Demolition contractors strip out buildings room by room: concrete stairs, plant bases, shafts, furnace linings. Much of it is still broken by hand, under loose ceilings and in dust. They need a remote-controlled demolition robot that one person steers by radio from a safe distance. It drives in through an ordinary opening, stands firm on a cracked or sloping floor, and works a hydraulic breaker at walls, floor and ceiling all round itself. It runs from the site's mains, indoors and out, among falling rubble, dust and spray water. Operators must be able to change the tool and look after the oil on site.

The maker is a steel fabricator. At this volume there are no press dies or injection moulds.

| Need | Target or limit |
|---|---|
| Volume | 150 a year |
| Mass without tool | 1,750 kg |
| Heaviest tool | 274 kg |
| Breaker to be carried | 200 kg; four M16 bolts at 86 x 316 mm; 35 to 65 l/min at up to 150 bar |
| Reach of the chisel's tip | at least 4.2 m forward of the turning axis and 4.5 m above the floor |
| Narrowest opening | 900 mm |
| Floor taken up by its stand | at most 2.5 x 2.5 m |
| Travel | at least 2.5 km/h; 25 degree ramps |
| Supply | 400 V, three phases, 63 A plug; 18.5 kW motor |
| Air temperature | -10 to 40 °C |
| Emergency stop | performance level d (ISO 13849-1) |

**Design reasoning**

**What the reach does to a narrow machine**

The opening and the reach pull against each other. With the arm level, a 274 kg tool and its bracket hang about 4 m from the turning axis. I estimate 17 kN m about that axis, with the arm's own weight. The opening lets me have 780 mm over the running gear. Standing on that, the body's 1,455 kg or so hold the machine with 1,455 x 0.39 = 567 kg m, and the tool alone asks more than 900. So it needs legs.

Sliding beams would have to come out 614 mm from a 780 mm body, which leaves 166 mm of overlap to carry the bending, in dust, and they still need jacks. I choose four legs that fold up at the ends of the chassis. Their feet stand 1.89 m apart along the machine and 2.01 m across it, and lift the tracks 135 mm. With the arm over a corner, one foot carries about 17.2 / 1.38 = 12.5 kN. A 75 mm cylinder gives 88 kN at 200 bar; on a lever of 120 mm and a foot 807 mm out, that is 13 kN. Fully down it falls to 11.7, so the operator raises the machine with the arm folded, and load-holding valves carry the rest.

For travel, four solid tyres with patches of about 200 cm² would press on a floor with 240 kPa. Two 230 mm rubber tracks, 1,044 mm between wheel centres, press with 40. Each drive gives 1.2 kN m on a radius of 149 mm, so both pull 16 kN. The ramp asks about 10, with rolling resistance.

**Oil and power**

The breaker needs oil anyway, and the first arm cylinder must pull with 82 kN, so everything is hydraulic. At 65 l/min and 150 bar the breaker takes 16.3 kW, which leaves 12% of the motor's 18.5 kW for losses. At 200 bar the full flow would need 21.7 kW, so the 45 cm³ pump has a power limiter. The tank holds 40 l, less than a minute's flow. The heat therefore goes through an 8 kW cooler that blows out at the rear.

**Three arms, and what twists them**

Two long links could reach as far, but they put the wrist at a given point with only one height of elbow. A telescope needs sliding faces in grit. I take three links of 907, 1,380 and 858 mm. The second always stays at least 45 degrees below the line of the first, because its cylinder's stroke ends there. Even so, the tip gets 4.65 m forward and 4.98 m up.

Cylinder 1 (90 mm bore, 45 mm rod) has its shortest lever at full reach: 95 kN x 0.179 m = 17 kN m, where arm and tool ask 14.7. Cylinders 2 and 3 have bores of 80. They give at least 16 kN m at the elbow and 8 at the knuckle; level, the heaviest tool asks about 10.6 and 4.8.

The slew drive gives 3.6 kN m, and an upright arm takes that as pure twist. With one web left out, arm 1's plates would see more than 300 MPa of shear. As a shut box it sees, at mid-length, 3.6 kN m / (2 x 14,400 mm² x 7.9 mm) = 16 MPa. So the boxes of arms 1 and 2 are closed at their ends, and cylinder 3's hoses cross arm 2 through round holes of 56 mm in the middle of its webs.

The chisel should swing through 140 degrees. A cylinder straight on the tool holder would be down to a third of its best lever at both ends. Two rockers and a link keep 3 kN m of 6 when the tool is fully curled, and the tool asks 1.8.

Every pivot of arm and legs has a hardened pin of 40 mm, locked in the outer link by slit taper sleeves. The links turn on it in bronze bushes, the cylinders in their own eyes. Cylinder 1 stalled at 250 bar pushes with 159 kN, which is 63 MPa in double shear.

**Turning without end**

A rack or a plain bundle of hoses would stop the turret short of a full turn. I use a 540 mm ball ring with inner teeth, a braked motor with a 13-tooth pinion, and a rotary union with a slip ring. The motor's 600 N m after losses, times 6, are 3.6 kN m. A floor 5 degrees out of level asks 1.5.

**What each piece is made of**

Chassis, track frames, legs and arms are S355 plate, laser-cut, bent and welded. Only joint faces and bores are machined afterwards. The chassis is a shut box under the ring. Each leg beam is bolted to its end on bare, faced plates, where two 20 mm dowels take the leg's 13 kN m of roll (13 / 0.23 m = 57 kN, 180 MPa).

The turret's base holds the ring, two pairs of lugs, the slew motor and 21 posts for tank, valves and covers. As a weldment that is dozens of small pieces to jig, so it is one sand casting in ductile iron, milled and bored.

Hood and doors are ASA, vacuum-formed over single-sided tools. The front guards and rear cover are 3 mm steel. Foot pads are pressed from natural rubber. Cylinders, tracks, rollers, drives, ring, union, pump and valves are bought.

**Changing the tool**

Two driven pins would leave play for the breaker to hammer on. Instead, the breaker's bracket hooks on two trunnions, swings shut, and is drawn tight by a wedge of 1 in 12 along a gib. At 100 N m the nut pulls with 42 kN. At a friction of 0.2 the wedge clamps with 86 kN, where the tool cylinder pries with 68 at 250 bar. A clip keeps a loose nut on.

**Hoses, wires and the stop**

The breaker's hoses run along both sides of the arm to couplings near the knuckle. The mains cord comes in over a swivelling guide above the hood. The stop button and the radio's two stop contacts lie in both channels of a safety relay. It drops the pump's contactor and takes the 24 V from every valve coil.

**Assembly and service**

The chassis gets its lower valves, tracks, beams and legs first. Ring, base, union and slew motor follow, then cylinder 1, power pack, tank, cabinet and covers, then the arms from the foot outward, and last the breaker. The left door comes off with one screw and shows the sight glass and the tank's cleaning cover.

**Check against the brief**

- Volume: met by the choice of processes; no press die or injection mould.
- Mass: 1,750 kg by estimate, with no margin; to be worked out again with the new arms and legs, and weighed.
- Tool of 274 kg: met for cylinder force, but missed for stability. At full reach this is about 1.15 over the front and 1.25 over the side, on estimated masses and with the turret's weight taken on its axis. With the legs fully down the feet stand closer, and the side falls to about 1.07. The tool then weighs about 90% of what would tip the machine, which is too much. Before release, the three arms of the model that follows must together lose 0.4 m, which lifts that 1.07 to about 1.2, and its legs must grow, within the 2.5 m of floor, until the tool weighs at most 75% of what would tip the machine, as for excavators. The cylinders of arms and legs have to be worked out again for that, and the stability is then to be tested. None of this is in the model yet: it still has the longer arms, the shorter legs and the cylinders described above.
- Breaker: bolts met. The pump gives 66 l/min, but the losses in valves and hoses come on top of the breaker's 150 bar, so full flow at full pressure is to be tested. I don't expect it: with a pump efficiency of 90% and some 30 bar of losses, the limiter leaves 18.5 x 0.9 x 600 / 180 = 55 l/min, still within the breaker's 35 to 65.
- Reach: met as drawn, 4.65 m and 4.98 m for 4.2 and 4.5. With 0.4 m less of arm it is still at least 4.25 m and 4.58 m if the joints keep their angles, which is to be checked with the new cylinders.
- Opening: met for the body. Tracks 780 mm, 792 over the door screws, for 900. The breaker's return hose can bow out to about 420 from the middle, which leaves 30, so it has to be shortened or tied in before release.
- Floor: met, 2.26 x 2.06 m, and 2.42 m across while the feet swing down, for 2.5 x 2.5.
- Cracked or sloping floor: not shown. Each leg is set by itself, but tipping on a slope and the load under one foot have to be worked out with the new legs.
- Travel: 3 km/h for 2.5, met. The ramp is met for pull; grip and balance are to be tested.
- Supply: met, about 35 A on the 63 A plug.
- Temperature: to be tested, above all a cold start at -10 °C.
- Rubble, dust and spray water: not shown. The cabinet's fan is IP54; the closed machine has to be tested with dust and spray, and its ASA covers with falling rubble.
- Stop: laid out in two channels; level d to be validated.
- Tool and oil on site: met as drawn. Clip, nut, wedge, gib and three quick couplings free the breaker; the oil has a filler cap and a drain plug.

Three weak spots stay open. The cord guide reaches beyond the tail's 801 mm radius, so a folded foot can push it aside on its swivel; it must be raised or shortened to clear the feet. Curled right in, the breaker can touch the machine. The joints have no position sensors, so the operator must watch the arm; they need sensors that let the control stop it short of the machine. The model has neither change.

design.py (build123d, millimetres) builds the pieces and their assembly, and ends with product, the parts list, where each made piece names the folder of its shop programs. Its other words: bodies: what moves as one, the first standing still; joins: how the copies of a body hold; joints: a tree, each at 0 in the pose drawn; stops: copies that meet at the end of a range; loops: pins that close a linkage; couples: gears, screws, belts and cables; cables: drawn only; order: each copy with the way it comes from, and how far; show: about six seconds of the product at work; yearly: how many are made in a year; spec: the ratings, loads, sizes and flows of such a product; drives: what moves each axis; tools: tool points with their payload. Part 1 of 6:

FILE: design.py
"""Remote-controlled demolition robot of the 1,750 kg class, on its outriggers, with a 200 kg breaker."""

import cmath
import functools
import math

from build123d import *


# ---------------------------------------------------------------- Sizes

# Plate as the shop stocks it
T2, T3, T5, T6, T8, T10, T13, T16, T19, T25 = 1.9, 3.04, 4.76, 6.35, 7.94, 9.53, 12.7, 15.88, 19.05, 25.4
FACED = 18  # what is left of T19 where it is faced after welding
SLIP = 0.3  # play of a part in a laser-cut hole
PITCH = {3: 0.5, 4: 0.7, 6: 1, 8: 1.25, 10: 1.5, 12: 1.75, 16: 2, 20: 2.5, 18: 1.5, 22: 1.5, 24: 1.5, 32: 1.5, 35: 1.5, 40: 1.5}  # the last six are fine threads
CLEAR = {3: 3.4, 4: 4.5, 6: 6.6, 8: 9, 10: 11, 12: 13.5, 16: 17.5, 20: 22}

# Pivots: a hard pin with a slit taper sleeve, a thick washer and a bolt at each end, in two flanged bushes
PIN_D, PIN_PLAY = 40, 0.06
TAPER_L, TAPER_BIG, TAPER_SMALL = 14, 37.5, 32
PIN_SHORT, PIN_THREAD = 1.5, 28  # the pin ends this far under its washers
SLEEVE_GAP = 0.7  # the washer stands clear of the boss, so that the bolt can spread the sleeve by 0.27, where 0.1 closes the fit in its H7 bore
WASHER_D, WASHER_T, SLEEVE_SLIT = 49.5, T8, 3.175
BOSS_D, BOSS_L = 64, 14
HUB_D, HUB_BORE = 66, 48
BUSH_L, BUSH_FLANGE_D, BUSH_FLANGE, BUSH_TIGHT = 35, 62, 2.5, 0.07
BUSH_BORE = PIN_D + 0.06  # closes to 40 when the bush is pressed in
SPACER_D, SPACER_BORE, SPACER_SLOT = 13, 8.5, 13.6  # M8 screws clamp these, and not rubber or plastic
EYE_D = 70  # cylinder eyes

# Track units; heights are from the floor, with the tracks lifted
TRACK_Y, TRACK_W, TRACK_Z = 275, 230, 320
TRACK_LINKS, TRACK_PITCH_R = 42, 149  # rubber track 230 x 72 x 42
BAND_IN, BAND_OUT, TREAD_R, GUIDE_R = 140, 163, 185, 110
SPROCKET_X, IDLER_X, SPROCKET_TEETH = -533, 511, 13
ROLLER_XS, ROLLER_R, ROLLER_HALF, ROLLER_GROOVE = (-265, 0, 260), 65, 55, 34
ROLLER_Z = TRACK_Z - BAND_IN + ROLLER_R
FRAME_HALF, FRAME_TOP, FRAME_LOW, FRAME_NOSE = 58, 425, 262, 575  # FRAME_HALF: inside the two walls
FRAME_SCREWS = ((-180, 388), (190, 388), (-130, 330), (70, 330))  # the lower two
STUB_D, STUB_L, INNER_WALL = 56, 44, T19  # the inner wall carries the travel motor
DRIVE_SPIGOT, DRIVE_CIRCLE, DRUM_D, SPROCKET_CIRCLE, DRIVE_SCREWS = 150, 182, 150, 180, 8
AXLE_D, AXLE_THREAD, SEAL_D = 40, 34, 60  # rollers and idlers are bought, filled with oil behind face seals
COVER_Y, COVER_STUD_HEX, COVER_STUD_L = 100, 32, 32  # COVER_Y: from the track's middle to the side cover
SLIDE_SIZE, SLIDE_CORNER = 40, 5  # square blocks guide the idler in the frame's slots
IDLER_HALF, YOKE_X, YOKE_H, BULKHEAD_X = 45, 344, 58, 130  # drawn right back, the yoke stays 5 clear of the front roller
IDLER_TRAVEL = (-30, 15)  # back to free the track, forward to take up its stretch
TENSIONER_SCREWS = [(-18, 0), (18, 0)]
YOKE_HALF = IDLER_HALF + 3

# Chassis
CHASSIS_HALF = TRACK_Y - FRAME_HALF - INNER_WALL - STUB_L
CHASSIS_IN = CHASSIS_HALF - T10
CHASSIS_END, CHASSIS_LOW, CHASSIS_CHIN, CHASSIS_TOP, CHASSIS_RIB = 720, 280, 335, 565, 300
CHASSIS_FLOOR = CHASSIS_LOW + 8 + T10
CHASSIS_ROOM = CHASSIS_END - FACED  # to the inside of each end
CHASSIS_RAMP = (253, CHASSIS_RIB - 3)  # between these the sides rise from the ring's seat to the lids
HATCH_L, HATCH_W, HATCH_R = 280, 190, 36  # the ring's seat runs on to both ends and shuts the box, but for a hatch under each lid
HAND_HOLE_X, HAND_HOLE_L, HAND_HOLE_W = 121, 110, 180  # in the floor, under the hose ends on the union's stem
BELLY_SCREWS = [(x, y) for x in (-42, 42) for y in (-104, 104)]
LID_SCREWS, LID_LIP = [(x, y) for x in (CHASSIS_RIB + T16 / 2, CHASSIS_END - FACED / 2) for y in (-120, 120)], 22
BEAM_BOLTS = [(y, z) for y in (-105, 105) for z in (372, 450, 528)]
BEAM_DOWELS, BEAM_DOWEL_D, BEAM_DOWEL_L = [(y, 489) for y in (-115, 115)], 20, 30  # they take a leg's 13 kN m at 180 MPa in shear, between two bare, faced plates
DOWEL_FIT, DOWEL_SEAT, DOWEL_VENT = 0.03, 15.5, 12  # tight in the chassis and free in the beam; each seat ends in a shoulder, with a hole for air and for a drift
LOWER_VALVE_X, LOWER_VALVE_FOOT, LOWER_VALVE_TOP, LOWER_VALVE_SCREWS = 475, 20, 100, [(x, y) for x in (-105, 55) for y in (-45, 45)]  # under the front hatch
LOWER_SPOOLS, LOWER_SPOOL_PITCH, LOWER_INLET, LOWER_PORT_Y = 6, 36, 44, 38  # one spool for each track and each leg; all the ports are on top
LOWER_VALVE_HALF = (LOWER_INLET + LOWER_SPOOLS * LOWER_SPOOL_PITCH) / 2
LOWER_PORT_XS = [LOWER_INLET / 2 - LOWER_VALVE_HALF, *(LOWER_INLET - LOWER_VALVE_HALF + (k + 0.5) * LOWER_SPOOL_PITCH for k in range(LOWER_SPOOLS))]  # the inlet's, then the spools'
FITTING_H = 15
SEAT_RIB_X = 195.5  # under the slew ring, between two pairs of its screws

# Slew ring, toothed inside
RING_D, RACE_D, RING_LOW, RING_TOP, RING_H = 540, 465, 535, 600, 55
INNER_CIRCLE, OUTER_CIRCLE, RING_SCREWS = 432, 505, 16
SEAT_BORE, SEAT_LAND, SEAT_FACE = 220, 272, 560  # the seat is faced after welding, from its land out to SEAT_FACE
SEAT_HOLD_CIRCLE = (SEAT_BORE + SEAT_LAND) / 2
MODULE, RING_TEETH, PINION_TEETH, GEAR_SHIFT, BACKLASH = 5, 78, 13, 0.3, 0.3
PINION_LOW, PINION_W, SLEW_SHAFT = 548, 42, 50  # pinion and shaft are one forging, on the motor's own taper roller bearings
PINION_AT = (0, MODULE * (RING_TEETH - PINION_TEETH) / 2)
SLEW_PILOT, SLEW_FLANGE, SLEW_PAD, SLEW_NOSE = 100, 124, 628, 594  # the motor's nose reaches down to the pinion
SLEW_BOLTS = [(x, y) for x in (-48, 48) for y in (-48, 48)]
RING_SPIGOT, RING_SPIGOT_H = (224, RACE_D / 2 - 0.05), 3  # radii of the rim under the base that centres it in the outer ring, and so sets the teeth's play
KEY_HOLE_AT, TEETH_NIPPLE_AT, RING_NIPPLE_Z = (INNER_CIRCLE / 2, 0), (186, -40), 50  # a key reaches each inner screw through the plugged hole as the turret turns
UNION_D, UNION_HOLE, UNION_FOOT = 120, 126, 76  # only the stem is screwed down; the housing floats, and a pin in its fork takes it round
STEM_R = 54
UNION_PIN_X, UNION_PIN_D, UNION_PIN_L, UNION_FORK_Z = 88, 16, 40, 630

# Outriggers, in a leg's own frame: x outward from the hinge, y along it
LEG_HINGE, LEG_SPLAY = (905, 198, 419), 3
LEG_BASE_PIN, LEG_ROD_PIN = (-78, 181), (642, -218)
LEG_HALF, LEG_TAPER, LEG_CHAMFER, LEG_CREASE = 88, 0.037, 30, 36
LEG_ROOF, LEG_ROOF_START, LEG_ROOF_SLOPE = (832, -235), 432, 0.58  # the cylinder's barrel passes under the roof's upper end as the leg folds
LEG_TOE, LEG_HEEL, LEG_KNEE, LEG_EAR, NOSE_LEAN = 858, 732, -314, (-62, -29), 0.16
LEG_HUB_HALF, BEAM_IN, BEAM_FLAT, BEAM_LOW = 78, 43.5, 50, 350
LEG_EYE_IN, LEG_RAM_NECK = 39, 6  # the bosses at the cylinder's foot stand inward, so that the folded leg clears the pin's bolts
NECK_W, NECK_H, NECK_WALL, NECK_Z = 100, 170, 8, 440
FOOT_X, FOOT_L, FOOT_W, FOOT_H, PAD_FLOOR, PAD_END = 807, 240, 156, 65, 25, 17
PAD_SCREW_Y, PAD_SCREW_Z, PAD_GROOVE, FOOT_BEND = 34, 54, 5, 14.5
LEG_SOLE = PAD_FLOOR + T8 - LEG_HINGE[2]
GUARD_TOP, GUARD_END, GUARD_HALF, GUARD_ROOF_HALF = (37, 256), (444, 12), 98, 53
GUARD_RIB_X, GUARD_SCREW_Y, GUARD_SCREW_Z = 110, 20, 72

# Turret, in its own frame: x forward from the slew axis, heights from the floor
SLEW = -33
BASE_LOW, BASE_FLOOR, BASE_WALL, BASE_DRAFT = 603, 621, 21, 1.2
BASE_PLAN = [(345, 94, 0), (424, 94, 0), (402, 338, 45), (170, 385, 300), (-718, 385, 40)]
BASE_REAR_TOP, BASE_SILL, BASE_FRONT_TOP, BASE_TAIL, BASE_LEDGE = 735, 703, 790, -620, 2
ARM_FOOT, RAM1_FOOT = (445, 768), (85, 785)  # the foot of cylinder 1
# Two girders tie the lugs of cylinder 1 to the arm's; behind the union they close in a half ring, and a rib runs on to the slew ring
GIRDER_Y, GIRDER_KNEE, GIRDER_END, GIRDER_TOP, GIRDER_LOW, GIRDER_WINDOW = (66, 94), 145, 345, 780, 720, (195, 665, 100, 56)  # the hoses' window: x, z, length, height
TAIL_RIB_HALF, TAIL_RIB_END, ARM_LUG_Y, RAM1_LUG_Y, RAM1_LUG_R, ARM_BOSS_D = 14, -280, (92, 127), (47.5, 87.5), 40, 84
RAM1_FORK_IN, RAM1_FORK_LOW = 54.5, 745  # both forks are milled inside, 0.5 clear of what turns in them
LAMP_Y, LAMP_Z, LAMP_W, LAMP_FACE, LAMP_SCREW_X = 226, 675, 98, 408, 332
PAD_TOP, VALVE_TOP = 641, 658  # cast posts under tank and valves, faced where their risers stood
TAIL_POST_D = 24  # the posts under the rear cover are slim enough for the tail's wall to feed them
DOOR_RIM, DOOR_FACE, DOOR_WALL, DOOR_BLUNT = 368, 389, 3.9, 1.5  # the edge is trimmed where it is DOOR_BLUNT thick
DOOR_SHEET = 4  # the flat face keeps the whole thickness of the sheet; the bevels thin
DOOR_EDGE = [(-602, 738, 42), (146, 708, 125), (208, 888, 60), (72, 962, 30), (0, 988, 30), (-300, 1033, 30), (-632, 1053, 16), (-642, 830, 16)]  # x, z, width of the next bevel
DOOR_CORNERS = (30, 20, 12, 30, 30, 30, 30, 30)
DOOR_STUD_XS, DOOR_BRACKET_Z, DOOR_STUD_Y, HOOK_REACH = (-545, 10), 790, 350, 18
DOOR_SCREW_AT, DOOR_SWING = (-590, 1000), 5  # with this screw out, the door swings about its front stud and draws off backward
HOOD_PLAN = [(410, 150, 200), (396, 336, 50), (190, 390, 200), (-726, 390, 50)]
HOOD_RIM = [(-740, 1062), (-620, 1062), (-300, 1040), (0, 995), (72, 971), (76, 938), (205, 894), (222, 920), (372, 966), (430, 966)]
HOOD_LOW, HOOD_TOP, HOOD_WALL, HOOD_DRAFT, HOOD_EDGE = 894, 1176, 3.3, 3, 34
CROWN_R, CROWN_X, CROWN_TOP = 2000, -430, 1191
TOP_SCREWS = [(x, y) for x in (-610, -330) for y in (-95, 95)]
HOOD_STUD_AT, HOOD_SEAT_Z, BUFFER_H, HOOD_SLIDE = (285, 316), 920, 30, 30  # each wing slides forward on to a stud on a rubber buffer
HOOD_CAP_D = 96  # over the filter, for filling and for a new element
FRONT_GUARD_SCREWS = [(215, 345), (366, 296), (380, 146)]
REAR_X, REAR_HALF, REAR_SCREWS = -715, 382, [(-684, y) for y in (-326, -8, 326)]
POST_X, POST_D, POST_H, POST_BORE, SWIVEL_D, SWIVEL_PLAY = -520, 70, 38, 27, 38, 0.4
POST_THREAD, POST_RELIEF, POST_NUT_D, POST_NUT_H = 35, (32.7, 3.15), 52, 11  # a slotted lock nut tightens on the journal's shoulder; the relief: across, long
CORD_CLAMP_AT, CORD_CLAMP_H, CORD_CLAMP_SCREWS = (-835, 1448 - T3), 18, [(0, -16.5), (0, 16.5)]  # DIN 3015, group 3: it takes the cord's pull under the guide's back
CORD_HOLE, CORD_GLAND = 40, (-45, 129)  # the mains cord runs down through the post into the cabinet
HOOD_SLOT = [(-285, -135, 40), (440, -166), (440, 166), (-285, 135, 40)]
HOOD_SLOT += [(x, s * CORD_HOLE / 2, 12) for x, s in ((-285, 1), (POST_X - CORD_HOLE / 2, 1), (POST_X - CORD_HOLE / 2, -1), (-285, -1))]  # lets the hood off the cord
GUIDE_SWING, GUIDE_PIN_R, GUIDE_PIN_D, GUIDE_PIN_L = 50, 26, 8, 16  # a pin in the post stops the swivel before it twists the cord
GUIDE_HALF, GUIDE_BOLTS, TIE_HOLES = 33, ((-626, 1277), (-584, 1264)), ((-935, 1441), (-808, 1441))

# Under the covers
MOUNT_H, MOTOR_L, MOTOR_R, MOTOR_H = 25, 495, 150, 160  # IEC 60072 frame 160 L, B35
MOTOR_AT = (-135, -175, BASE_FLOOR + MOUNT_H + T13 + MOTOR_H)
MOTOR_FEET, MOTOR_FOOT_HOLE = [(x, y) for x in (-108 - 254, -108) for y in (-127, 127)], 14.5
MOTOR_MOUNTS = [(x, y) for x in (-420, -55) for y in (-127, 127)]  # under two rails, clear of the slew ring's screws
MOTOR_FLANGE, MOTOR_CIRCLE, MOTOR_SPIGOT, MOTOR_SHAFT, MOTOR_SHAFT_L = 350, 300, 250, 42, 110
MOTOR_FLANGE_T, MOTOR_FLANGE_HOLE, BELL_FLANGE_T = 16, 18.5, 19  # flange FF300 has four plain holes
BELL_L, PUMP_PILOT, PUMP_BOLTS, PUMP_SHAFT = 188, 101.6, [(s * 51.6, s * 51.6) for s in (-1, 1)], 25  # SAE B two-bolt flange, 146 apart
TANK_AT, TANK_L, TANK_W, TANK_H = (-315, 194), 400, 264, 400  # 40 l; it is filled through the filter
TANK_SCREWS = [(x, y) for x in (-222, 222) for y in (-70, 100)]
TANK_PLUG_AT, SIGHT_GLASS_AT, TANK_BOSS_D = (-165, 66), (120, 345), 45  # the plug is reached through the base's floor, the glass (x, z) behind the left door
CLEANING_AT, CLEANING_D, CLEANING_COVER_D, CLEANING_CIRCLE, CLEANING_SCREWS, CLEANING_COVER_T = (-30, 185), 130, 190, 165, 6, 6
FILTER_AT, BREATHER_AT, SUCTION_AT, THERMO_AT, DRAIN_AT = (-100, 0), (20, 70), (110, -60), (15, -70), (150, 5)
SUCTION_D, SUCTION_EARS = 38, 42  # a bore of 34: 1.2 m/s at 65 l/min
STAY_X, STAY_SCREWS = -390, [(-410, 82), (-370, 82)]  # ties the spine to the tank
VALVE_AT, VALVE_SCREWS = (202, 222), [(x, y) for x in (-104, 104) for y in (-40, 40)]
VALVE_PITCH, VALVE_INLET, VALVE_H, VALVE_PORT_Y, BREAKER_SECTION = 40, 48, 120, 24, 3  # three sections on each side of the inlet
VALVE_SECTIONS = sorted(s * (VALVE_INLET / 2 + (k + 0.5) * VALVE_PITCH) for s in (-1, 1) for k in range(3))  # slew, cylinders 1 and 4, breaker, cylinders 3 and 2
VALVE_HALF = VALVE_SECTIONS[-1] + VALVE_PITCH / 2
GREASE_AT = (285, -255)
SPINE_Y, SPINE_SCREWS = 8, [(x, 39) for x in (-575, -450, -330)]
DECK_TOP = HOOD_TOP - HOOD_WALL
COOLER_MIDDLE, COOLER_W, COOLER_H, COOLER_X = (163, 910), 298, 284, (-708, -643)  # it blows out through the rear grille, to which a foam frame seals it
COOLER_SCREWS = [(x, z) for x in (COOLER_X[0] + 15, COOLER_X[1] - 15) for z in (800, 960)]
CABINET_AT, CABINET_L, CABINET_W, CABINET_H = (-475, SPINE_Y - 152, 995), 370, 304, 132
CABINET_SCREWS = [(x, z) for x in (-110, 130) for z in (35, 90)]
CABINET_WINDOW, CABINET_LID_END, CABINET_LID_LIP = (158, -136, 86), 102, 20  # the window: half length, near edge and far edge
CABINET_LID_SCREWS = [(x, y) for x in (-174, 174) for y in (-135, -25, 85)]
LID_POST, GASKET_W, GASKET_T = 6, 8, 6  # the lid tightens on its posts, and squeezes the foam by a third
VENT_SIZE, VENT_HOLE, VENT_SCREWS = 100, 76, [(x, y) for x in (-41, 41) for y in (-41, 41)]  # a fan draws outside air through the cabinet, and its 70 W warm that by 8 K
VENT_Z, FAN_Y, FAN_H, EXIT_X, EXIT_H = 58, -85, 36, 110, 20
EARTH_STUDS, HANDLE_Z, BASE_EARTH = [(-150, 60), (20, 60), (65, 60)], 45, (-200, 34)
RADIO_AT, RADIO_SCREWS = (-20, -70), [(-30, 0), (30, 0)]
SWITCHGEAR = {"Main switch": (-128, 50, 90, 100), "Power supply": (-62, 60, 120, 100), "Circuit protector": (-22, 18, 110, 100), "Safety relay": (11, 45, 100, 100), "Contactor": (63, 55, 90, 95), "Soft starter": (120, 55, 120, 100)}  # x, width, depth, height
SWITCHGEAR_Y, SWITCHGEAR_SCREW = -75, 25
BOARD_L, BOARD_W, BOARD_T, BOARD_POST = 130, 90, 1.6, 10
BOARD_PLUGS = {"supply": (-42, -30), "inputs": (25, -33), "outputs": (0, 31)}
BOARD_ATS, BOARD_HOLES = [(-75, 40), (75, 40)], [(x, y) for x in (-60, 60) for y in (-40, 40)]

# Arm, each link in its own frame: x from its pivot to the next, z on its back
ARM1_L, ARM1_ANGLE, RAM1_HEAD, RAM2_FOOT = 907, 102.6, (1000, 66), (-98, -114)
ARM2_L, ARM2_ANGLE, RAM2_HEAD, RAM3_FOOT = 1380, 44, (377, -78), (552, -124)
ARM3_L, ARM3_ANGLE, RAM3_HEAD, RAM4_FOOT, ROCKER_FOOT = 858, -21.2, (179, -181), (23, 135), (747, 9)
ROCKER_L, RAM4_HEAD, LINK_L = 314, (201, 43), 195
ROCKER_PINS = [(0, 0), RAM4_HEAD, (ROCKER_L, 0)]
LINK_W, LINK_DEPTH, LINK_WALL = 70, 50, 6  # rectangular tube
TOOL_ANGLE, LINK_FOOT = -36.5, (41, 200)
ARM_BACKS = 41, 66, 43  # the outer face of each arm's back web
ARM1_FRONT = [(14.5, -36.5), (260, -90), (862, -78), (905, -46)]  # the outer face of arm 1's front web
# Arm 1 takes the slew's torque, so its box is shut: both webs are welded to the foot's hub, and below the oval opening the back turns in as a bulkhead
ARM1_BACK_END, ARM1_BULKHEAD_X, ARM1_DRAIN_AT, ARM1_DRAIN_D, ARM1_BEND = 745, 700, 15, 10, 14
ARM2_BELLY = [(186, 56), (235, -24), (1150, -24), (1285, 54)]  # its ends are welded across to the back, and shut the box
ARM2_BACK_START, ARM2_BACK_END = 165, 1298  # the box runs on into the fork, close to arm 3
ARM2_HOSE_IN, ARM2_HOSE_OUT, ARM2_HOSE_HOLE, ARM2_HOSE_Y = 300, 430, 56, 9  # the slew twists the box, so its hose holes are round, and in the middle of the webs
ARM_HALF = 65  # outside of arms 1 and 3
ARM_IN = ARM_HALF - T10
FORK_IN = ARM_HALF + BUSH_FLANGE + 0.5  # inside of arm 2, the rockers and the tool holder
WIDE_HALF = 119  # outside of the base's lugs
HOOK_IN, LUG_IN = 108, 103  # inside of the adapter's hooks and lugs, which pass the bolts of the rockers' and the link's pins
LUG_OUT = LUG_IN + T16
BREAKER_AT, BREAKER_FLANGE, BREAKER_L, CHISEL_D, CHISEL_L, CHISEL_TIP = (163, 91), 31, 680, 65, 600, 1078
BREAKER_BOLTS = [(y, z) for y in (-43, 43) for z in (-158, 158)]
BREAKER_PORTS, BREAKER_PORT_X = ((-112, -21, 24), (-112, 33, 18), (112, -21, 24)), 92  # y, z, thread
HOLDER_FACE = BREAKER_AT[0] - BREAKER_FLANGE - T19
HOLDER_RELIEF, HOLDER_PAD = 8, (178, 210)  # the holder stands back from the adapter, which swings on to it, but for a pad between these heights
COLLAR_D, COLLAR_LEAD, GUIDE_PLAY = 84, 7, 0.5  # cones on the trunnions and ramps on the holder lead the adapter to the middle
WEDGE_AT, WEDGE_ANGLE, WEDGE_W, WEDGE_TAPER, WEDGE_MIDDLE = (62, 132), -20, 52, 1 / 12, -5  # WEDGE_W: over wedge and gib together
WEDGE_NOSE, WEDGE_DRAW, WEDGE_ROOM, GIB_EAR = 99, 36, 4, 22  # the nut can draw the wedge WEDGE_DRAW further, which takes up 3
WEDGE_STUD_X, WEDGE_STUD_L, WEDGE_THREAD, GIB_HEEL, GIB_PLAY = 11.5, 110, 24, 10, 0.8  # the stud, M12, runs WEDGE_STUD_X beside the slope
WEDGE_LEAN, CLIP_WIRE, CLIP_L, CLIP_HOLE, CLIP_AT = math.degrees(math.atan(WEDGE_TAPER)), 2.5, 45, 3, 7  # an R-clip through the stud's tip keeps the nut on
UNION_CLAMP_AT, UNION_CLAMP_ANGLE, UNION_CLAMP_H, UNION_CLAMP_GAP = (555, -8), -135, 66, 1  # on arm 1; its halves stand apart, so that its screws squeeze the ferrules
SPARE_THREAD = (379, 17)  # M8 in the sides of arm 1, for a further hose clip
UNION_CLAMP_PORTS = ((20, 24), (-24, 18))  # across, thread
SADDLE_SCREWS, SADDLE_FLOOR, SADDLE_SINK = [(0, -22), (0, 22)], 8, 14  # under the ferrules, they hold the clamp's inner half to the arm
UNION_CLAMP_BORES = [(z, d + 6) for z, d in UNION_CLAMP_PORTS]
CLAMP_AT, CLAMP_H, CLAMP_L, CLAMP_W, CLAMP_BORES = (455, 4), 46, 124, 40, ((-28, 26), (-3, 16), (17, 16), (36, 13))
COUPLER_X, COUPLER_PORTS, COUPLER_SCREWS = 1135, ((-22, 38, 24), (46, 32, 18)), ((1180, 22), (1265, 22))
HORN_AT, HORN_ANGLE = (912, 38), 133
TOOL_GUARD_IN, TOOL_GUARD_TOP, TOOL_GUARD_SCREWS = 91, 58, (-118, -88)
GLIDE_X, GLIDE_H = -480, 13.5  # the guard's tail rides on the barrel

# Half the length of each pin, to the outside of its bosses
PINS = {"Short pin": LEG_EYE_IN + BOSS_L, "Arm pin": ARM_IN + BOSS_L, "Fork pin": FORK_IN + BOSS_L, "Leg pin": LEG_HUB_HALF + 3 + BOSS_L, "Long pin": WIDE_HALF, "Rocker pin": FORK_IN + T19, "Tool pin": 134}

# Cylinders: bore, outside, rod, pin to gland, closed length, stroke, half widths of foot and head, side of the ports
RAMS = {
    "Cylinder 1": (90, 102, 45, 682, 759, 542, 54, 55, 0),
    "Cylinder 2": (80, 94, 45, 649, 686, 546, 55, 67.5, 0),
    "Cylinder 3": (80, 94, 45, 564, 626, 429, 67.5, 55, 0),
    "Cylinder 4": (70, 82, 40, 540, 614, 296, 55, 67.5, 128),  # it bottoms with the holder 3 clear of the rockers
    "Leg cylinder": (75, 85, 45, 460, 501, 347, LEG_EYE_IN - 0.5, 55, 0),
}
RAM_CAP, PISTON_L = 36, 28  # they leave a gland of 39 in cylinder 2, and longer ones in the others
# Where the load-holding valve and the block at the barrel's other end begin. Cylinders 1 and 4 and the legs' have a double valve, which takes both hoses
# and shuts both chambers, the far one through a steel pipe. Cylinders 2 and 3 push their load: their valve shuts the piston's side, and the pipe is its pilot line.
RAM_BLOCKS = {"Cylinder 1": (116, 622), "Cylinder 2": (116, 555), "Cylinder 3": (116, 460), "Cylinder 4": (470, 110), "Leg cylinder": (GUARD_RIB_X, 385)}
PUSHING_RAMS, RAM_VALVE_L, RAM_VALVE_W, RAM_BLOCK, RAM_FITTING = ("Cylinder 2", "Cylinder 3"), 60, 56, 28, 60
BAR, PEAK_BAR = 200, 250

# Ranges from this pose, in degrees; up is positive
ARM1_RANGE, ARM2_RANGE, ARM3_RANGE, TOOL_RANGE, LEG_RANGE = (-69, 31), (-77, 13), (-32, 83), (-96, 44), (-12, 108)

UP, DOWN, AHEAD, BACK, LEFT, RIGHT = (0, 0, 1), (0, 0, -1), (1, 0, 0), (-1, 0, 0), (0, 1, 0), (0, -1, 0)
SIDES = (-1, 1)


# ---------------------------------------------------------------- The linkage, in the turret's middle plane


def carried(origin, angle, point):
    """Where a link's point lies, with the link's pivot at origin and the link at that angle."""
    spot = complex(*origin) + complex(*point) * cmath.rect(1, math.radians(angle))
    return spot.real, spot.imag


def bearing(a, b):
    return math.degrees(math.atan2(b[1] - a[1], b[0] - a[0]))


def posed(origin, angle=0, y=0):
    return Pos(origin[0], y, origin[1]) * Rot(0, -angle, 0)


def facing(side):
    """Turns a round piece's axis across the machine."""
    return Rot(-90 * side, 0, 0)


ELBOW = carried(ARM_FOOT, ARM1_ANGLE, (ARM1_L, 0))
KNUCKLE = carried(ELBOW, ARM2_ANGLE, (ARM2_L, 0))
WRIST = carried(KNUCKLE, ARM3_ANGLE, (ARM3_L, 0))
ROCKER_PIVOT = carried(KNUCKLE, ARM3_ANGLE, ROCKER_FOOT)
LINK_PIVOT = carried(WRIST, TOOL_ANGLE, LINK_FOOT)
LINK_SPAN = math.dist(ROCKER_PIVOT, LINK_PIVOT)
ROCKER_ANGLE = bearing(ROCKER_PIVOT, LINK_PIVOT) + math.degrees(math.acos((ROCKER_L**2 + LINK_SPAN**2 - LINK_L**2) / (2 * ROCKER_L * LINK_SPAN)))
ROCKER_TIP = carried(ROCKER_PIVOT, ROCKER_ANGLE, (ROCKER_L, 0))
RAM_ENDS = {
    "Cylinder 1": (RAM1_FOOT, carried(ARM_FOOT, ARM1_ANGLE, RAM1_HEAD)),
    "Cylinder 2": (carried(ARM_FOOT, ARM1_ANGLE, RAM2_FOOT), carried(ELBOW, ARM2_ANGLE, RAM2_HEAD)),
    "Cylinder 3": (carried(ELBOW, ARM2_ANGLE, RAM3_FOOT), carried(KNUCKLE, ARM3_ANGLE, RAM3_HEAD)),
    "Cylinder 4": (carried(KNUCKLE, ARM3_ANGLE, RAM4_FOOT), carried(ROCKER_PIVOT, ROCKER_ANGLE, RAM4_HEAD)),
    "Leg cylinder": (LEG_BASE_PIN, LEG_ROD_PIN),
}

TURRET = Rot(0, 0, SLEW)
ARM1, ARM2, ARM3 = TURRET * posed(ARM_FOOT, ARM1_ANGLE), TURRET * posed(ELBOW, ARM2_ANGLE), TURRET * posed(KNUCKLE, ARM3_ANGLE)
ROCKER, LINK = TURRET * posed(ROCKER_PIVOT, ROCKER_ANGLE), TURRET * posed(ROCKER_TIP, bearing(ROCKER_TIP, LINK_PIVOT))
TOOL = TURRET * posed(WRIST, TOOL_ANGLE)
BREAKER, CABINET = TOOL * posed(BREAKER_AT), TURRET * Pos(*CABINET_AT)


def ram_places(ram):
    """The frames of a cylinder's barrel and rod, each with its origin on its pin."""
    foot, head = RAM_ENDS[ram]
    return posed(foot, bearing(foot, head)), posed(head, bearing(foot, head))


def leg_place(side):
    return Pos(LEG_HINGE[0], side * LEG_HINGE[1], LEG_HINGE[2]) * Rot(0, 0, side * (90 - LEG_SPLAY))


def spot(frame, *point):
    return (frame * Pos(*point)).position


def heading(frame, way):
    return (spot(frame, *way) - frame.position).normalized()


def circle_of(diameter, count, start=0.5):
    return [carried((0, 0), 360 * (k + start) / count, (diameter / 2, 0)) for k in range(count)]


def shifted(origin, points):
    return [(origin[0] + x, origin[1] + y) for x, y in points]


# ---------------------------------------------------------------- Sketch and feature helpers


def ring_of(items):
    return list(zip(items, items[1:] + items[:1]))


def rounded_face(points, radii):
    corners = []
    for before, here, after, radius in zip(points[-1:] + points, points, points[1:] + points[:1], radii):
        u, v = (before - here).normalized(), (after - here).normalized()
        half = math.radians(u.get_angle(v)) / 2
        back = radius / math.tan(half)
        corners.append((here + u * back, here + (u + v).normalized() * (radius / math.sin(half) - radius) if radius else None, here + v * back))
    edges = []
    for (start, middle, end), (following, _, _) in ring_of(corners):
        if middle is not None:
            edges.append(Edge.make_three_point_arc(start, middle, end))
        edges.append(Edge.make_line(end, following))
    return Face(Wire(edges))


def outline(corners):
    """A face through corners (x, y), or (x, y, radius) where they are rounded."""
    if sum(a[0] * b[1] - a[1] * b[0] for a, b in ring_of(list(corners))) < 0:
        corners = corners[::-1]
    return rounded_face([Vector(*c[:2]) for c in corners], [c[2] if len(c) > 2 else 0 for c in corners])


def belt(circles):
    """The face inside a belt that runs anticlockwise round circles (x, y, radius); a negative radius is a hollow."""
    normals = [bearing(a, b) - math.degrees(math.acos((a[2] - b[2]) / math.dist(a[:2], b[:2]))) for a, b in ring_of(circles)]
    edges = []
    for (a, b), (leave, onward) in zip(ring_of(circles), ring_of(normals)):
        wrap = (onward - leave) % 360 - (360 if b[2] < 0 else 0)
        arc = [carried(b[:2], leave + wrap * k / 2, (b[2], 0)) for k in range(3)]
        edges += [Edge.make_line(carried(a[:2], leave, (a[2], 0)), arc[0]), Edge.make_three_point_arc(*arc)]
    return Face(Wire(edges))


def both_halves(corners):
    """A plan that is given for y > 0 only."""
    return [*corners, *((c[0], -c[1], *c[2:]) for c in reversed(corners))]


def discs(points, diameter):
    return [Face(Wire.make_circle(diameter / 2, Plane((*p, 0)))) for p in points]


def bar(a, b, diameter):
    a, b = Vector(a), Vector(b)
    return Solid.make_cylinder(diameter / 2, (b - a).length, Plane(a, z_dir=b - a))


def block(x0, x1, y0, y1, z0, z1):
    return Solid.make_box(abs(x1 - x0), abs(y1 - y0), abs(z1 - z0), Plane((min(x0, x1), min(y0, y1), min(z0, z1))))


def turned(profile):
    """A round piece about z, from its half section (radius, z)."""
    with BuildPart() as piece:
        with BuildSketch(Plane.XZ):
            add(outline(profile))
        revolve(axis=Axis.Z)
    return piece.part


def hexagon(across, low, high):
    return Solid.extrude(outline(circle_of(across / math.cos(math.pi / 6), 6, 0)).moved(Pos(0, 0, low)), (0, 0, high - low))


def tapped(at, way, d, depth):
    """A blind thread with its pilot hole, which is three pitches deeper."""
    pilot, drilled = (d - PITCH[d]) / 2, depth + 3 * PITCH[d]
    hole = turned([(0, 0), (d / 2, 0), (d / 2, depth), (pilot, depth), (pilot, drilled), (0, drilled + 0.6 * pilot)])
    return hole.moved(Location(Plane(at, z_dir=way)))


def folded(panels, thick, radius, metal):
    """One bent sheet. panels: the corners (x, y, z) or (x, y, z, radius) of its flats on one side of the sheet; each shares an edge with an
    earlier one. metal: the way from the first flat into the sheet. radius: inside, one for all bends or one for each."""
    loops = [[(Vector(*c[:3]), c[3] if len(c) > 3 else 0) for c in panel] for panel in panels]
    corners = lambda k: [p for p, _ in loops[k]]
    normal = lambda k: sum((a.cross(b) for a, b in ring_of(corners(k))), Vector()).normalized()
    index = lambda k, p: next((i for i, q in enumerate(corners(k)) if (p - q).length < 1e-4), None)
    if normal(0).dot(Vector(metal)) < 0:
        loops[0].reverse()
    bends = []
    for k, r in enumerate(radius if isinstance(radius, list) else [radius] * (len(loops) - 1), 1):
        j, p, q = next((j, p, q) for j in range(k) for p, q in ring_of(corners(j)) if None not in (index(k, p), index(k, q)))
        if index(k, q) == (index(k, p) + 1) % len(loops[k]):
            loops[k].reverse()
        edge, angle = (q - p).normalized(), normal(j).get_angle(normal(k))
        inward = edge.cross(normal(k)).dot(normal(j)) > 0
        bends.append((j, k, p, q, angle, r + thick if inward else -r))
    flats = [rounded_face(corners(k), [r for _, r in loop]) for k, loop in enumerate(loops)]
    for j, k, p, q, angle, r in bends:
        setback = abs(r) * math.tan(math.radians(angle / 2))
        for side, a, b in ((j, p, q), (k, q, p)):
            edge = (b - a).normalized()
            into, reach, reliefs = normal(side).cross(edge), [], []
            for end, step in ((a, -1), (b, 1)):
                onward = (corners(side)[(index(side, end) + step) % len(loops[side])] - end).normalized()
                straight = onward.dot(edge * step) > 0.999
                reach.append(end + edge * step * (1.5 * thick if straight else 5 * setback))
                if straight:
                    reliefs.append(rounded_face([end, reach[-1], reach[-1] + into * (setback + 1.5 * thick), end + into * (setback + 1.5 * thick)], [0, 0, 0.7 * thick, 0.7 * thick]))
            zone = Face(Wire.make_polygon([reach[0] - into, reach[1] - into, reach[1] + into * setback, reach[0] + into * setback]))
            flats[side] = flats[side].cut(zone, *reliefs).faces().sort_by(SortBy.AREA)[-1]
    solids = [Solid.extrude(flat, normal(k) * thick) for k, flat in enumerate(flats)]
    for j, k, p, q, angle, r in bends:
        edge, setback = (q - p).normalized(), abs(r) * math.tan(math.radians(angle / 2))
        spans = [[(Vector(v) - p).dot(edge) for v in flats[side].vertices() if abs((Vector(v) - p).dot(into) - setback) < 1e-4] for side, into in ((j, normal(j).cross(edge)), (k, edge.cross(normal(k))))]
        start, end = max(0, *map(min, spans)), min((q - p).length, *map(max, spans))
        root = p + normal(j).cross(edge) * setback
        section = Face(Wire.make_polygon([root + edge * start, root + edge * end, root + edge * end + normal(j) * thick, root + edge * start + normal(j) * thick]))
        solids.append(Solid.revolve(section, angle, Axis(root + normal(j) * r, normal(j).cross(normal(k)))))
    return solids[0].fuse(*solids[1:]).clean()


def strip(path, half, thick, radius, metal):
    """A web of even width, bent along a path (x, z)."""
    return folded([[(a[0], -half, a[1]), (b[0], -half, b[1]), (b[0], half, b[1]), (a[0], half, a[1])] for a, b in zip(path, path[1:])], thick, radius, metal)


def other_hand(piece):
    with BuildPart() as twin:
        add(piece)
        mirror(about=Plane.XZ, mode=Mode.REPLACE)
    return twin.part


# ---------------------------------------------------------------- Pivots


def make_pin(name):
    end = PINS[name] + SLEEVE_GAP - PIN_SHORT
    shoulder, r = PINS[name] + SLEEVE_GAP - TAPER_L - 1, (PIN_D - PIN_PLAY) / 2
    slope = (TAPER_BIG - TAPER_SMALL) / 2 / TAPER_L
    half = [(r, shoulder - 0.5), (r - 0.5, shoulder), (TAPER_BIG / 2 + slope, shoulder), (TAPER_SMALL / 2 + slope * PIN_SHORT, end), (0, end)]
    with BuildPart() as pin:
        add(turned([(x, -z) for x, z in reversed(half)] + half))
        add([tapped((0, 0, s * end), (0, 0, -s), 16, PIN_THREAD) for s in SIDES], mode=Mode.SUBTRACT)
    return pin.part


def make_pin_sleeve():
    r = (PIN_D - PIN_PLAY) / 2
    with BuildPart() as sleeve:
        add(turned([(TAPER_BIG / 2, -TAPER_L), (r - 0.3, -TAPER_L), (r, 0.3 - TAPER_L), (r, -0.3), (r - 0.3, 0), (TAPER_SMALL / 2, 0)]))
        add(block(0, r + 1, -SLEEVE_SLIT / 2, SLEEVE_SLIT / 2, -TAPER_L, 0), mode=Mode.SUBTRACT)
    return sleeve.part


def make_pin_washer():
    with BuildPart() as washer:
        with BuildSketch():
            Circle(WASHER_D / 2)
            Circle(CLEAR[16] / 2, mode=Mode.SUBTRACT)
        extrude(amount=WASHER_T)
    return washer.part


def make_bush():
    bore, seat, flange = BUSH_BORE / 2, (HUB_BORE + BUSH_TIGHT) / 2, BUSH_FLANGE_D / 2
    return turned([(bore + 0.5, -BUSH_L), (seat - 0.5, -BUSH_L), (seat, 1.5 - BUSH_L), (seat, 0), (flange, 0), (flange, BUSH_FLANGE), (bore + 0.8, BUSH_FLANGE), (bore, BUSH_FLANGE - 0.8), (bore, 0.5 - BUSH_L)])


def ferrule(outside, bore, low, high):
    """A length of thick tube with all four edges broken."""
    o, b = outside / 2, bore / 2
    return turned([(b + 1, low), (o - 0.8, low), (o, low + 0.8), (o, high - 0.8), (o - 0.8, high), (b + 1, high), (b, high - 1), (b, low + 1)])


def make_boss():
    return ferrule(BOSS_D, PIN_D, 0, BOSS_L)


def make_trunnion():
    length, r, bore, collar, face = PINS["Tool pin"] - FORK_IN, BOSS_D / 2, PIN_D / 2, COLLAR_D / 2, HOOK_IN - GUIDE_PLAY - FORK_IN
    outside = [(r - 0.8, 0), (r, 0.8), (r, T13), (collar, T13), (collar, face - COLLAR_LEAD), (r, face), (r, length - 0.8), (r - 0.8, length)]
    return turned([(bore + 1, 0), *outside, (bore + 1, length), (bore, length - 1), (bore, 1)])


def make_hub(half):
    with BuildPart() as hub:
        add(ferrule(HUB_D, HUB_BORE, -half, half))
        add(bar((0, 0, 0), (HUB_D, 0, 0), 6), mode=Mode.SUBTRACT)  # M6 for the grease nipple
    return hub.part


def make_spacer(length):
    return turned([(SPACER_BORE / 2, 0), (SPACER_D / 2, 0), (SPACER_D / 2, length), (SPACER_BORE / 2, length)])


# ---------------------------------------------------------------- Chassis


def make_chassis_side():
    seat, (foot, crest) = RING_LOW - FACED, CHASSIS_RAMP
    half = [(CHASSIS_END - 150, CHASSIS_LOW, 60), (CHASSIS_END, CHASSIS_CHIN - 8, 10), (CHASSIS_END, CHASSIS_TOP, 5), (crest, CHASSIS_TOP, 10), (foot, seat, 30)]
    with BuildPart() as side:
        with BuildSketch(Plane.XZ):
            add(outline(half + [(-x, z, r) for x, z, r in reversed(half)]))
            add(discs([(SPROCKET_X, TRACK_Z + 30)], 70) + discs([(20, 385)], 24), mode=Mode.SUBTRACT)  # hose ways
        extrude(amount=T10 / 2, both=True)
    return side.part


def make_chassis_floor():
    low, knee, end = CHASSIS_FLOOR - T10, CHASSIS_END - 155, CHASSIS_ROOM - 0.1
    with BuildPart() as floor:
        add(strip([(-end, CHASSIS_CHIN + 2), (-knee, low), (knee, low), (end, CHASSIS_CHIN + 2)], CHASSIS_IN, T10, 18, UP))
        with BuildSketch(Plane.XY.offset(low)):
            add(discs(shifted((LOWER_VALVE_X, 0), LOWER_VALVE_SCREWS) + circle_of(UNION_FOOT, 4), CLEAR[10]))
            with Locations([(s * HAND_HOLE_X, 0) for s in SIDES]):
                RectangleRounded(HAND_HOLE_L, HAND_HOLE_W, 30)
                add(discs(BELLY_SCREWS, 8))
        extrude(amount=T10, mode=Mode.SUBTRACT)
    return floor.part


def make_belly_cover():
    with BuildPart() as cover:
        with BuildSketch():
            RectangleRounded(HAND_HOLE_L + 20, HAND_HOLE_W + 52, 12)
            add(discs(BELLY_SCREWS, CLEAR[8]), mode=Mode.SUBTRACT)
        extrude(amount=T3)
    return cover.part

def faced(blank, bore):
    """A plate of the joint between chassis and beam, faced on its +x side and reamed for the dowels."""
    steps = ((bore, DOWEL_SEAT - 0.5), (BEAM_DOWEL_D - 0.5, DOWEL_SEAT), (DOWEL_VENT, FACED))
    with BuildPart() as plate:
        add(blank)
        split(bisect_by=Plane.YZ.offset(FACED), keep=Keep.BOTTOM)
        for d, depth in steps:
            add([bar((FACED - depth, y, z), (FACED, y, z), d) for y, z in BEAM_DOWELS], mode=Mode.SUBTRACT)
    return plate.part


def chassis_end_blank():
    with BuildPart() as end:
        with BuildSketch(Plane.YZ):
            add(outline([(-CHASSIS_IN, CHASSIS_CHIN), (CHASSIS_IN, CHASSIS_CHIN), (CHASSIS_IN, CHASSIS_TOP), (-CHASSIS_IN, CHASSIS_TOP)]))
            add(discs(BEAM_BOLTS, 16) + discs([(0, NECK_Z)], 70), mode=Mode.SUBTRACT)
        extrude(amount=T19)
        add([tapped((FACED / 2, y, CHASSIS_TOP), DOWN, 8, 16) for _, y in LID_SCREWS[:2]], mode=Mode.SUBTRACT)
    return end.part


def make_chassis_end():
    return faced(chassis_end_blank(), BEAM_DOWEL_D - DOWEL_FIT)


def make_chassis_rib():
    """Stands on the ring's seat, under the inner edge of a lid."""
    low = RING_LOW - FACED + T19
    with BuildPart() as rib:
        with BuildSketch(Plane.YZ):
            add(outline([(-CHASSIS_IN, low), (CHASSIS_IN, low), (CHASSIS_IN, CHASSIS_TOP), (-CHASSIS_IN, CHASSIS_TOP)]))
        extrude(amount=T16 / 2, both=True)
        add([tapped((0, y, CHASSIS_TOP), DOWN, 8, 16) for _, y in LID_SCREWS[:2]], mode=Mode.SUBTRACT)
    return rib.part


def make_seat_rib():
    top = RING_LOW - FACED
    with BuildPart() as rib:
        with BuildSketch(Plane.YZ):
            add(outline([(-CHASSIS_IN, CHASSIS_FLOOR), (CHASSIS_IN, CHASSIS_FLOOR), (CHASSIS_IN, top), (-CHASSIS_IN, top)]))
            with Locations((0, 377)):
                RectangleRounded(220, 110, 30, mode=Mode.SUBTRACT)
        extrude(amount=T16 / 2, both=True)
    return rib.part


def ring_seat_blank():
    with BuildPart() as seat:
        with BuildSketch() as plan:
            Circle(RING_D / 2)
            Rectangle(2 * CHASSIS_ROOM, 2 * CHASSIS_IN)
            fillet([corner for corner in plan.vertices() if abs(corner.X) < RING_D / 2], 20)
            Circle(SEAT_BORE / 2, mode=Mode.SUBTRACT)
            add(discs(circle_of(INNER_CIRCLE, RING_SCREWS), 12) + discs(circle_of(SEAT_HOLD_CIRCLE, 4), CLEAR[8]), mode=Mode.SUBTRACT)
            with Locations([(s * LOWER_VALVE_X, 0) for s in SIDES]):
                RectangleRounded(HATCH_L, HATCH_W, HATCH_R, mode=Mode.SUBTRACT)
            add(discs([(s * CHASSIS_ROOM, y) for s in SIDES for y, _ in BEAM_BOLTS[::3]], 32), mode=Mode.SUBTRACT)  # the weld stays off the upper threads
        extrude(amount=T19)
    return seat.part


def make_ring_seat():
    with BuildPart() as seat:
        add(ring_seat_blank())
        with BuildSketch(Plane.XY.offset(FACED)):
            Circle(SEAT_FACE / 2)
            Circle(SEAT_LAND / 2, mode=Mode.SUBTRACT)
        extrude(amount=T19, mode=Mode.SUBTRACT)
    return seat.part


def make_chassis_lid():
    """Its long edges are turned down over the sides."""
    rear, half = CHASSIS_RAMP[1], CHASSIS_HALF + T3 + 2.5
    top = [(x, y, T3) for x, y in both_halves([(CHASSIS_END, half), (rear, half)])]
    lips = [[(CHASSIS_END, s * half, T3), (rear, s * half, T3), (rear, s * half, T3 - LID_LIP, 6), (CHASSIS_END, s * half, T3 - LID_LIP, 6)] for s in SIDES]
    with BuildPart() as lid:
        add(folded([top, *lips], T3, 2.5, DOWN))
        add([bar((x, y, 0), (x, y, T3), CLEAR[8]) for x, y in LID_SCREWS], mode=Mode.SUBTRACT)
    return lid.part


def make_frame_stub():
    r = STUB_D / 2
    return turned([(10, 0), (r - 1, 0), (r, 1), (r, STUB_L - 1), (r - 1, STUB_L), (10, STUB_L)])


# ---------------------------------------------------------------- Track units; y runs from the middle of the track


def roller_tabs(low, radius):
    """The lower edge of a frame wall or side cover, with a tab round each roller's axle."""
    tip = ROLLER_Z - radius
    return [c for x in ROLLER_XS for c in ((x - 55, low, 15), (x - 24, tip, 22), (x + 24, tip, 22), (x + 55, low, 15))]


def frame_wall_openings():
    half = (SLIDE_SIZE + SLIP) / 2
    slot = outline([(IDLER_X + x, TRACK_Z + z, SLIDE_CORNER) for x, z in both_halves([(IDLER_TRAVEL[1] + half, half), (IDLER_TRAVEL[0] - half, half)])])
    return [slot, *discs([(x, ROLLER_Z) for x in ROLLER_XS], CLEAR[16])]


FRAME_FRONT = [(FRAME_NOSE - 45, FRAME_LOW, 40), (FRAME_NOSE, TRACK_Z, 80), (FRAME_NOSE - 55, FRAME_TOP, 40)]


def make_inner_frame_wall():
    with BuildPart() as wall:
        with BuildSketch(Plane.XZ):
            add(outline([(SPROCKET_X - 114, TRACK_Z - 114, 108), (SPROCKET_X + 95, TRACK_Z - 114, 60), (SPROCKET_X + 150, FRAME_LOW, 40), *roller_tabs(FRAME_LOW, 36), *FRAME_FRONT, (SPROCKET_X - 114, FRAME_TOP, 90)]))
            add(frame_wall_openings() + discs(FRAME_SCREWS, CLEAR[20]) + discs([(20, 385)], 24), mode=Mode.SUBTRACT)
            add(discs([(SPROCKET_X, TRACK_Z)], DRIVE_SPIGOT + SLIP) + discs(shifted((SPROCKET_X, TRACK_Z), circle_of(DRIVE_CIRCLE, DRIVE_SCREWS)), CLEAR[12]), mode=Mode.SUBTRACT)
        extrude(amount=INNER_WALL / 2, both=True)
    return wall.part


def make_outer_frame_wall():
    scraper = [(-395, FRAME_TOP, 5), (-388, 402, 5), (-362, 380, 12), (-373, 350, 8), (-358, 322, 12), (-373, 294, 8), (-372, FRAME_LOW, 5)]
    with BuildPart() as wall:
        with BuildSketch(Plane.XZ):
            add(outline([*scraper, *roller_tabs(FRAME_LOW, 36), *FRAME_FRONT]))
            add(frame_wall_openings() + discs(FRAME_SCREWS, 46) + discs([(-80, 395), (85, 395)], 11), mode=Mode.SUBTRACT)
        extrude(amount=T10 / 2, both=True)
    return wall.part


def make_frame_top():
    with BuildPart() as top:
        with BuildSketch():
            add(outline(both_halves([(YOKE_X + 24, FRAME_HALF), (-360, FRAME_HALF)])))
        extrude(amount=T10)
    return top.part


def make_frame_bulkhead():
    with BuildPart() as bulkhead:
        with BuildSketch(Plane.YZ):
            add(outline([(-FRAME_HALF, -38), (FRAME_HALF, -38), (FRAME_HALF, 50), (-FRAME_HALF, 50)]))
            add(discs(TENSIONER_SCREWS, CLEAR[12]), mode=Mode.SUBTRACT)
        extrude(amount=-T13)
    return bulkhead.part


def make_yoke_arm():
    with BuildPart() as arm:
        with BuildSketch(Plane.XZ):
            add(outline(both_halves([(38, YOKE_H / 2, 25), (YOKE_X - IDLER_X, YOKE_H / 2, 3)])))
            Circle(CLEAR[16] / 2, mode=Mode.SUBTRACT)
        extrude(amount=T10 / 2, both=True)
    return arm.part


def make_yoke_back():
    with BuildPart() as back:
        with BuildSketch(Plane.YZ):
            Rectangle(2 * YOKE_HALF, YOKE_H)
            Circle(CLEAR[12] / 2, mode=Mode.SUBTRACT)
        extrude(amount=T13)
    return back.part


def make_idler_slide():
    with BuildPart() as slide:
        with BuildSketch():
            RectangleRounded(SLIDE_SIZE, SLIDE_SIZE, SLIDE_CORNER)
            Circle(CLEAR[16] / 2, mode=Mode.SUBTRACT)
        extrude(amount=T16)
    return slide.part


def sealed_wheel(rim, width):
    """The turning part of a roller or idler, from one half of its rim (radius, z), with a recess for the seal at each end."""
    bore, seal = AXLE_D / 2 + 0.05, SEAL_D / 2 + 0.2
    half = [*rim, (seal, width), (seal, width - 8), (bore, width - 8)]
    return turned([(r, -z) for r, z in reversed(half)] + half)


def make_idler():
    with BuildPart() as idler:
        add(sealed_wheel([(BAND_IN, T19 / 2), (48, T19 / 2), (42, IDLER_HALF)], IDLER_HALF))
        add([bar((x, y, -T19), (x, y, T19), 40) for x, y in circle_of(190, 6, 0)], mode=Mode.SUBTRACT)
    return idler.part


def make_sprocket():
    step = 360 / SPROCKET_TEETH
    tooth = [(BAND_IN - 1, -step / 2, 0), (BAND_IN - 1, -7, 6), (BAND_OUT - 3, -3, 4), (BAND_OUT - 3, 3, 4), (BAND_IN - 1, 7, 6)]
    with BuildPart() as sprocket:
        with BuildSketch(Plane.XZ):
            add(outline([(*carried((0, 0), 90 + k * step + angle, (r + (1 if not edge else 0), 0)), edge) for k in range(SPROCKET_TEETH) for r, angle, edge in tooth]))
            Circle((DRUM_D + SLIP) / 2, mode=Mode.SUBTRACT)
            add(discs(circle_of(SPROCKET_CIRCLE, DRIVE_SCREWS), CLEAR[12]), mode=Mode.SUBTRACT)
        extrude(amount=T19 / 2, both=True)
    return sprocket.part


def make_roller():
    waist = ROLLER_R - (BAND_IN - GUIDE_R) - 2
    return sealed_wheel([(waist, ROLLER_GROOVE), (ROLLER_R, ROLLER_GROOVE), (ROLLER_R, ROLLER_HALF - 2), (ROLLER_R - 2, ROLLER_HALF)], ROLLER_HALF)


def make_axle(length):
    """The standing part of a roller or idler, with the collars that carry its face seals; length: to each end."""
    half = [(AXLE_D / 2, length - 10.9), (SEAL_D / 2, length - 10.9), (SEAL_D / 2, length - 1), (SEAL_D / 2 - 1, length), (0, length)]
    with BuildPart() as axle:
        add(turned([(r, -z) for r, z in reversed(half)] + half))
        add([bar((0, 0, s * length), (0, 0, s * (length - AXLE_THREAD)), 16) for s in SIDES], mode=Mode.SUBTRACT)
    return axle.part


COVER_STUD_H, COVER_STUD_THREAD, COVER_STUD_NECK = COVER_Y - FRAME_HALF - T10, 18, (13, 5)  # the neck is the thread's relief: across, long


def cover_stud_shank():
    neck, relief = COVER_STUD_NECK
    return [(neck / 2, -COVER_STUD_L), (8, 1.5 - COVER_STUD_L), (8, -relief), (neck / 2, -relief), (neck / 2, 0)]


def make_cover_stud():
    """Screws a roller's axle to the outer wall, and stands the side cover off."""
    with BuildPart() as stud:
        add([turned([(0, -COVER_STUD_L), *cover_stud_shank(), (0, 0)]), hexagon(COVER_STUD_HEX, 0, COVER_STUD_H)])
        add(tapped((0, 0, COVER_STUD_H), DOWN, 12, COVER_STUD_THREAD), mode=Mode.SUBTRACT)
    return stud.part


@functools.cache
def make_left_side_cover():
    rear, front, crease, top, y = -355, 562, 367, 427, COVER_Y + T5
    face = [(x, y, z, r) for x, z, r in [(rear, FRAME_LOW, 6), *roller_tabs(FRAME_LOW, 26), (front - 18, FRAME_LOW, 10), (front, 315, 90)]]
    face += [(x, y, crease) for x in (front - 4, 225, -235, rear)]
    lips = [[(a, y, crease), (b, y, crease), (c, y - 26, top, 6), (d, y - 26, top, 6)] for a, b, c, d in ((front - 4, 225, 250, front - 34), (-235, rear, rear, -245))]
    with BuildPart() as cover:
        add(folded([face, *lips], T5, 6, RIGHT))
        add([bar((x, COVER_Y, ROLLER_Z), (x, y, ROLLER_Z), CLEAR[12]) for x in ROLLER_XS], mode=Mode.SUBTRACT)
    return cover.part


def make_right_side_cover():
    return other_hand(make_left_side_cover())


def on_track(link):
    """The place of a link, counted forward from the top of the sprocket: z points out of the loop, from the wheels' axis."""
    run, wrap = IDLER_X - SPROCKET_X, math.pi * TRACK_PITCH_R
    way = link % TRACK_LINKS * 2 * (run + wrap) / TRACK_LINKS
    half, way = divmod(way, run + wrap)
    return Rot(0, 180 * half, 0) * Pos(min(way, run) - run / 2, 0, 0) * Rot(0, math.degrees(max(way - run, 0) / TRACK_PITCH_R), 0)


def make_track():
    half = TRACK_W / 2
    tread = Solid.extrude(Plane.XZ * outline([(-27, BAND_OUT - 4), (27, BAND_OUT - 4), (15, TREAD_R), (-15, TREAD_R)]), (0, half - 20, 0))
    guide = Solid.extrude(Plane.XZ * outline([(-15, BAND_IN + 2), (15, BAND_IN + 2), (9, GUIDE_R), (-9, GUIDE_R)]), (0, 17, 0))
    links = range(TRACK_LINKS)
    with BuildPart() as track:
        with BuildSketch(Plane.XZ):
            SlotCenterToCenter(IDLER_X - SPROCKET_X, 2 * BAND_OUT)
            SlotCenterToCenter(IDLER_X - SPROCKET_X, 2 * BAND_IN, mode=Mode.SUBTRACT)
        extrude(amount=half, both=True)
        add([tread.moved(on_track(k + shift) * Pos(0, y, 0)) for k in links for shift, y in ((0.5, -half), (0, 20))] + [guide.moved(on_track(k + 0.5) * Pos(0, y, 0)) for k in links for y in (-31, 14)])
        add([block(-20, 20, -12, 12, BAND_IN - 5, BAND_OUT + 1).moved(on_track(k)) for k in links], mode=Mode.SUBTRACT)
    return track.part


DRIVE_FLANGE = -FRAME_HALF + 18


def make_travel_motor():
    with BuildPart() as case:
        add(turned([(0, -108), (62, -108), (DRIVE_SPIGOT / 2, -98), (DRIVE_SPIGOT / 2, -FRAME_HALF), (102, -FRAME_HALF), (102, DRIVE_FLANGE), (58, DRIVE_FLANGE), (58, 70), (0, 70)]))
        add([bar((x, y, -FRAME_HALF), (x, y, DRIVE_FLANGE), 12) for x, y in circle_of(DRIVE_CIRCLE, DRIVE_SCREWS)], mode=Mode.SUBTRACT)
    return case.part


def make_travel_hub():
    seat, r = -T19 / 2, DRUM_D / 2
    with BuildPart() as hub:
        add(turned([(58.05, DRIVE_FLANGE + 0.2), (r, DRIVE_FLANGE + 0.2), (r, seat - 18), (103, seat - 18), (103, seat), (r, seat), (r, 90), (r - 5, 96), (r - 12, 96), (r - 14, 100), (0, 100), (0, 70.2), (58.05, 70.2)]))
        add([bar((x, y, seat - 18), (x, y, seat), 12) for x, y in circle_of(SPROCKET_CIRCLE, DRIVE_SCREWS)], mode=Mode.SUBTRACT)
        add([bar((x, 0, 100), (x, 0, 103), 16) for x in (-42, 42)])  # oil plugs
    return hub.part


def make_tensioner():
    length = YOKE_X - BULKHEAD_X
    with BuildPart() as ram:
        add([bar((0, 0, 0), (length - 60, 0, 0), 60), bar((length - 60, 0, 0), (length, 0, 0), 32), bar((25, 0, 0), (25, 0, 48), 16)])
        add([bar((0, y, z), (22, y, z), 12) for y, z in TENSIONER_SCREWS] + [bar((length, 0, 0), (length - 22, 0, 0), 12)], mode=Mode.SUBTRACT)
    return ram.part


# ---------------------------------------------------------------- Outrigger beams, in the chassis' frame


def beam_point(side, x, offset, z):
    """A point in a leg's plane, offset along its hinge toward the end of the machine."""
    return tuple(spot(leg_place(side), x, -side * offset, z))


def beam_bend(offset):
    """How far along a leg's x a beam plate's face bends."""
    splay = math.radians(LEG_SPLAY)
    return (BEAM_FLAT - LEG_HINGE[1] + offset * math.sin(splay)) / math.cos(splay)


NECK_START, NECK_END = CHASSIS_END + FACED, beam_point(1, beam_bend(-BEAM_IN - T10), -BEAM_IN - T10, 0)[0]


def beam_plate(offset):
    low, root = BEAM_LOW - LEG_HINGE[2], beam_bend(offset)
    wing = [(root, low, 0), (20, low, 35), (62, 0, 45), (-45, 232, 35), (-110, 240, 12), (-122, 272, 4), (-135, 272, 4), (-140, 244, 3), (root, 244, 0)]
    wings = [[(*beam_point(s, x, offset, z), r) for x, z, r in wing] for s in SIDES]
    with BuildPart() as plate:
        add(folded([[wings[0][0], wings[1][0], wings[1][-1], wings[0][-1]], *wings], T10, 22, AHEAD))
        for (x, z), d in (((0, 0), HUB_D), (LEG_BASE_PIN, BOSS_D)):
            add([bar(beam_point(s, x, -80, z), beam_point(s, x, 80, z), d + SLIP) for s in SIDES], mode=Mode.SUBTRACT)
    return plate.part


def make_beam_front():
    return beam_plate(BEAM_IN)


def make_beam_back():
    with BuildPart() as plate:
        add(beam_plate(-BEAM_IN - T10))
        with BuildSketch(Plane.YZ.offset(NECK_END - 1)):
            with Locations((0, NECK_Z + 15)):
                SlotOverall(90, 36, rotation=90)  # hose way
        extrude(amount=T13, mode=Mode.SUBTRACT)
    return plate.part
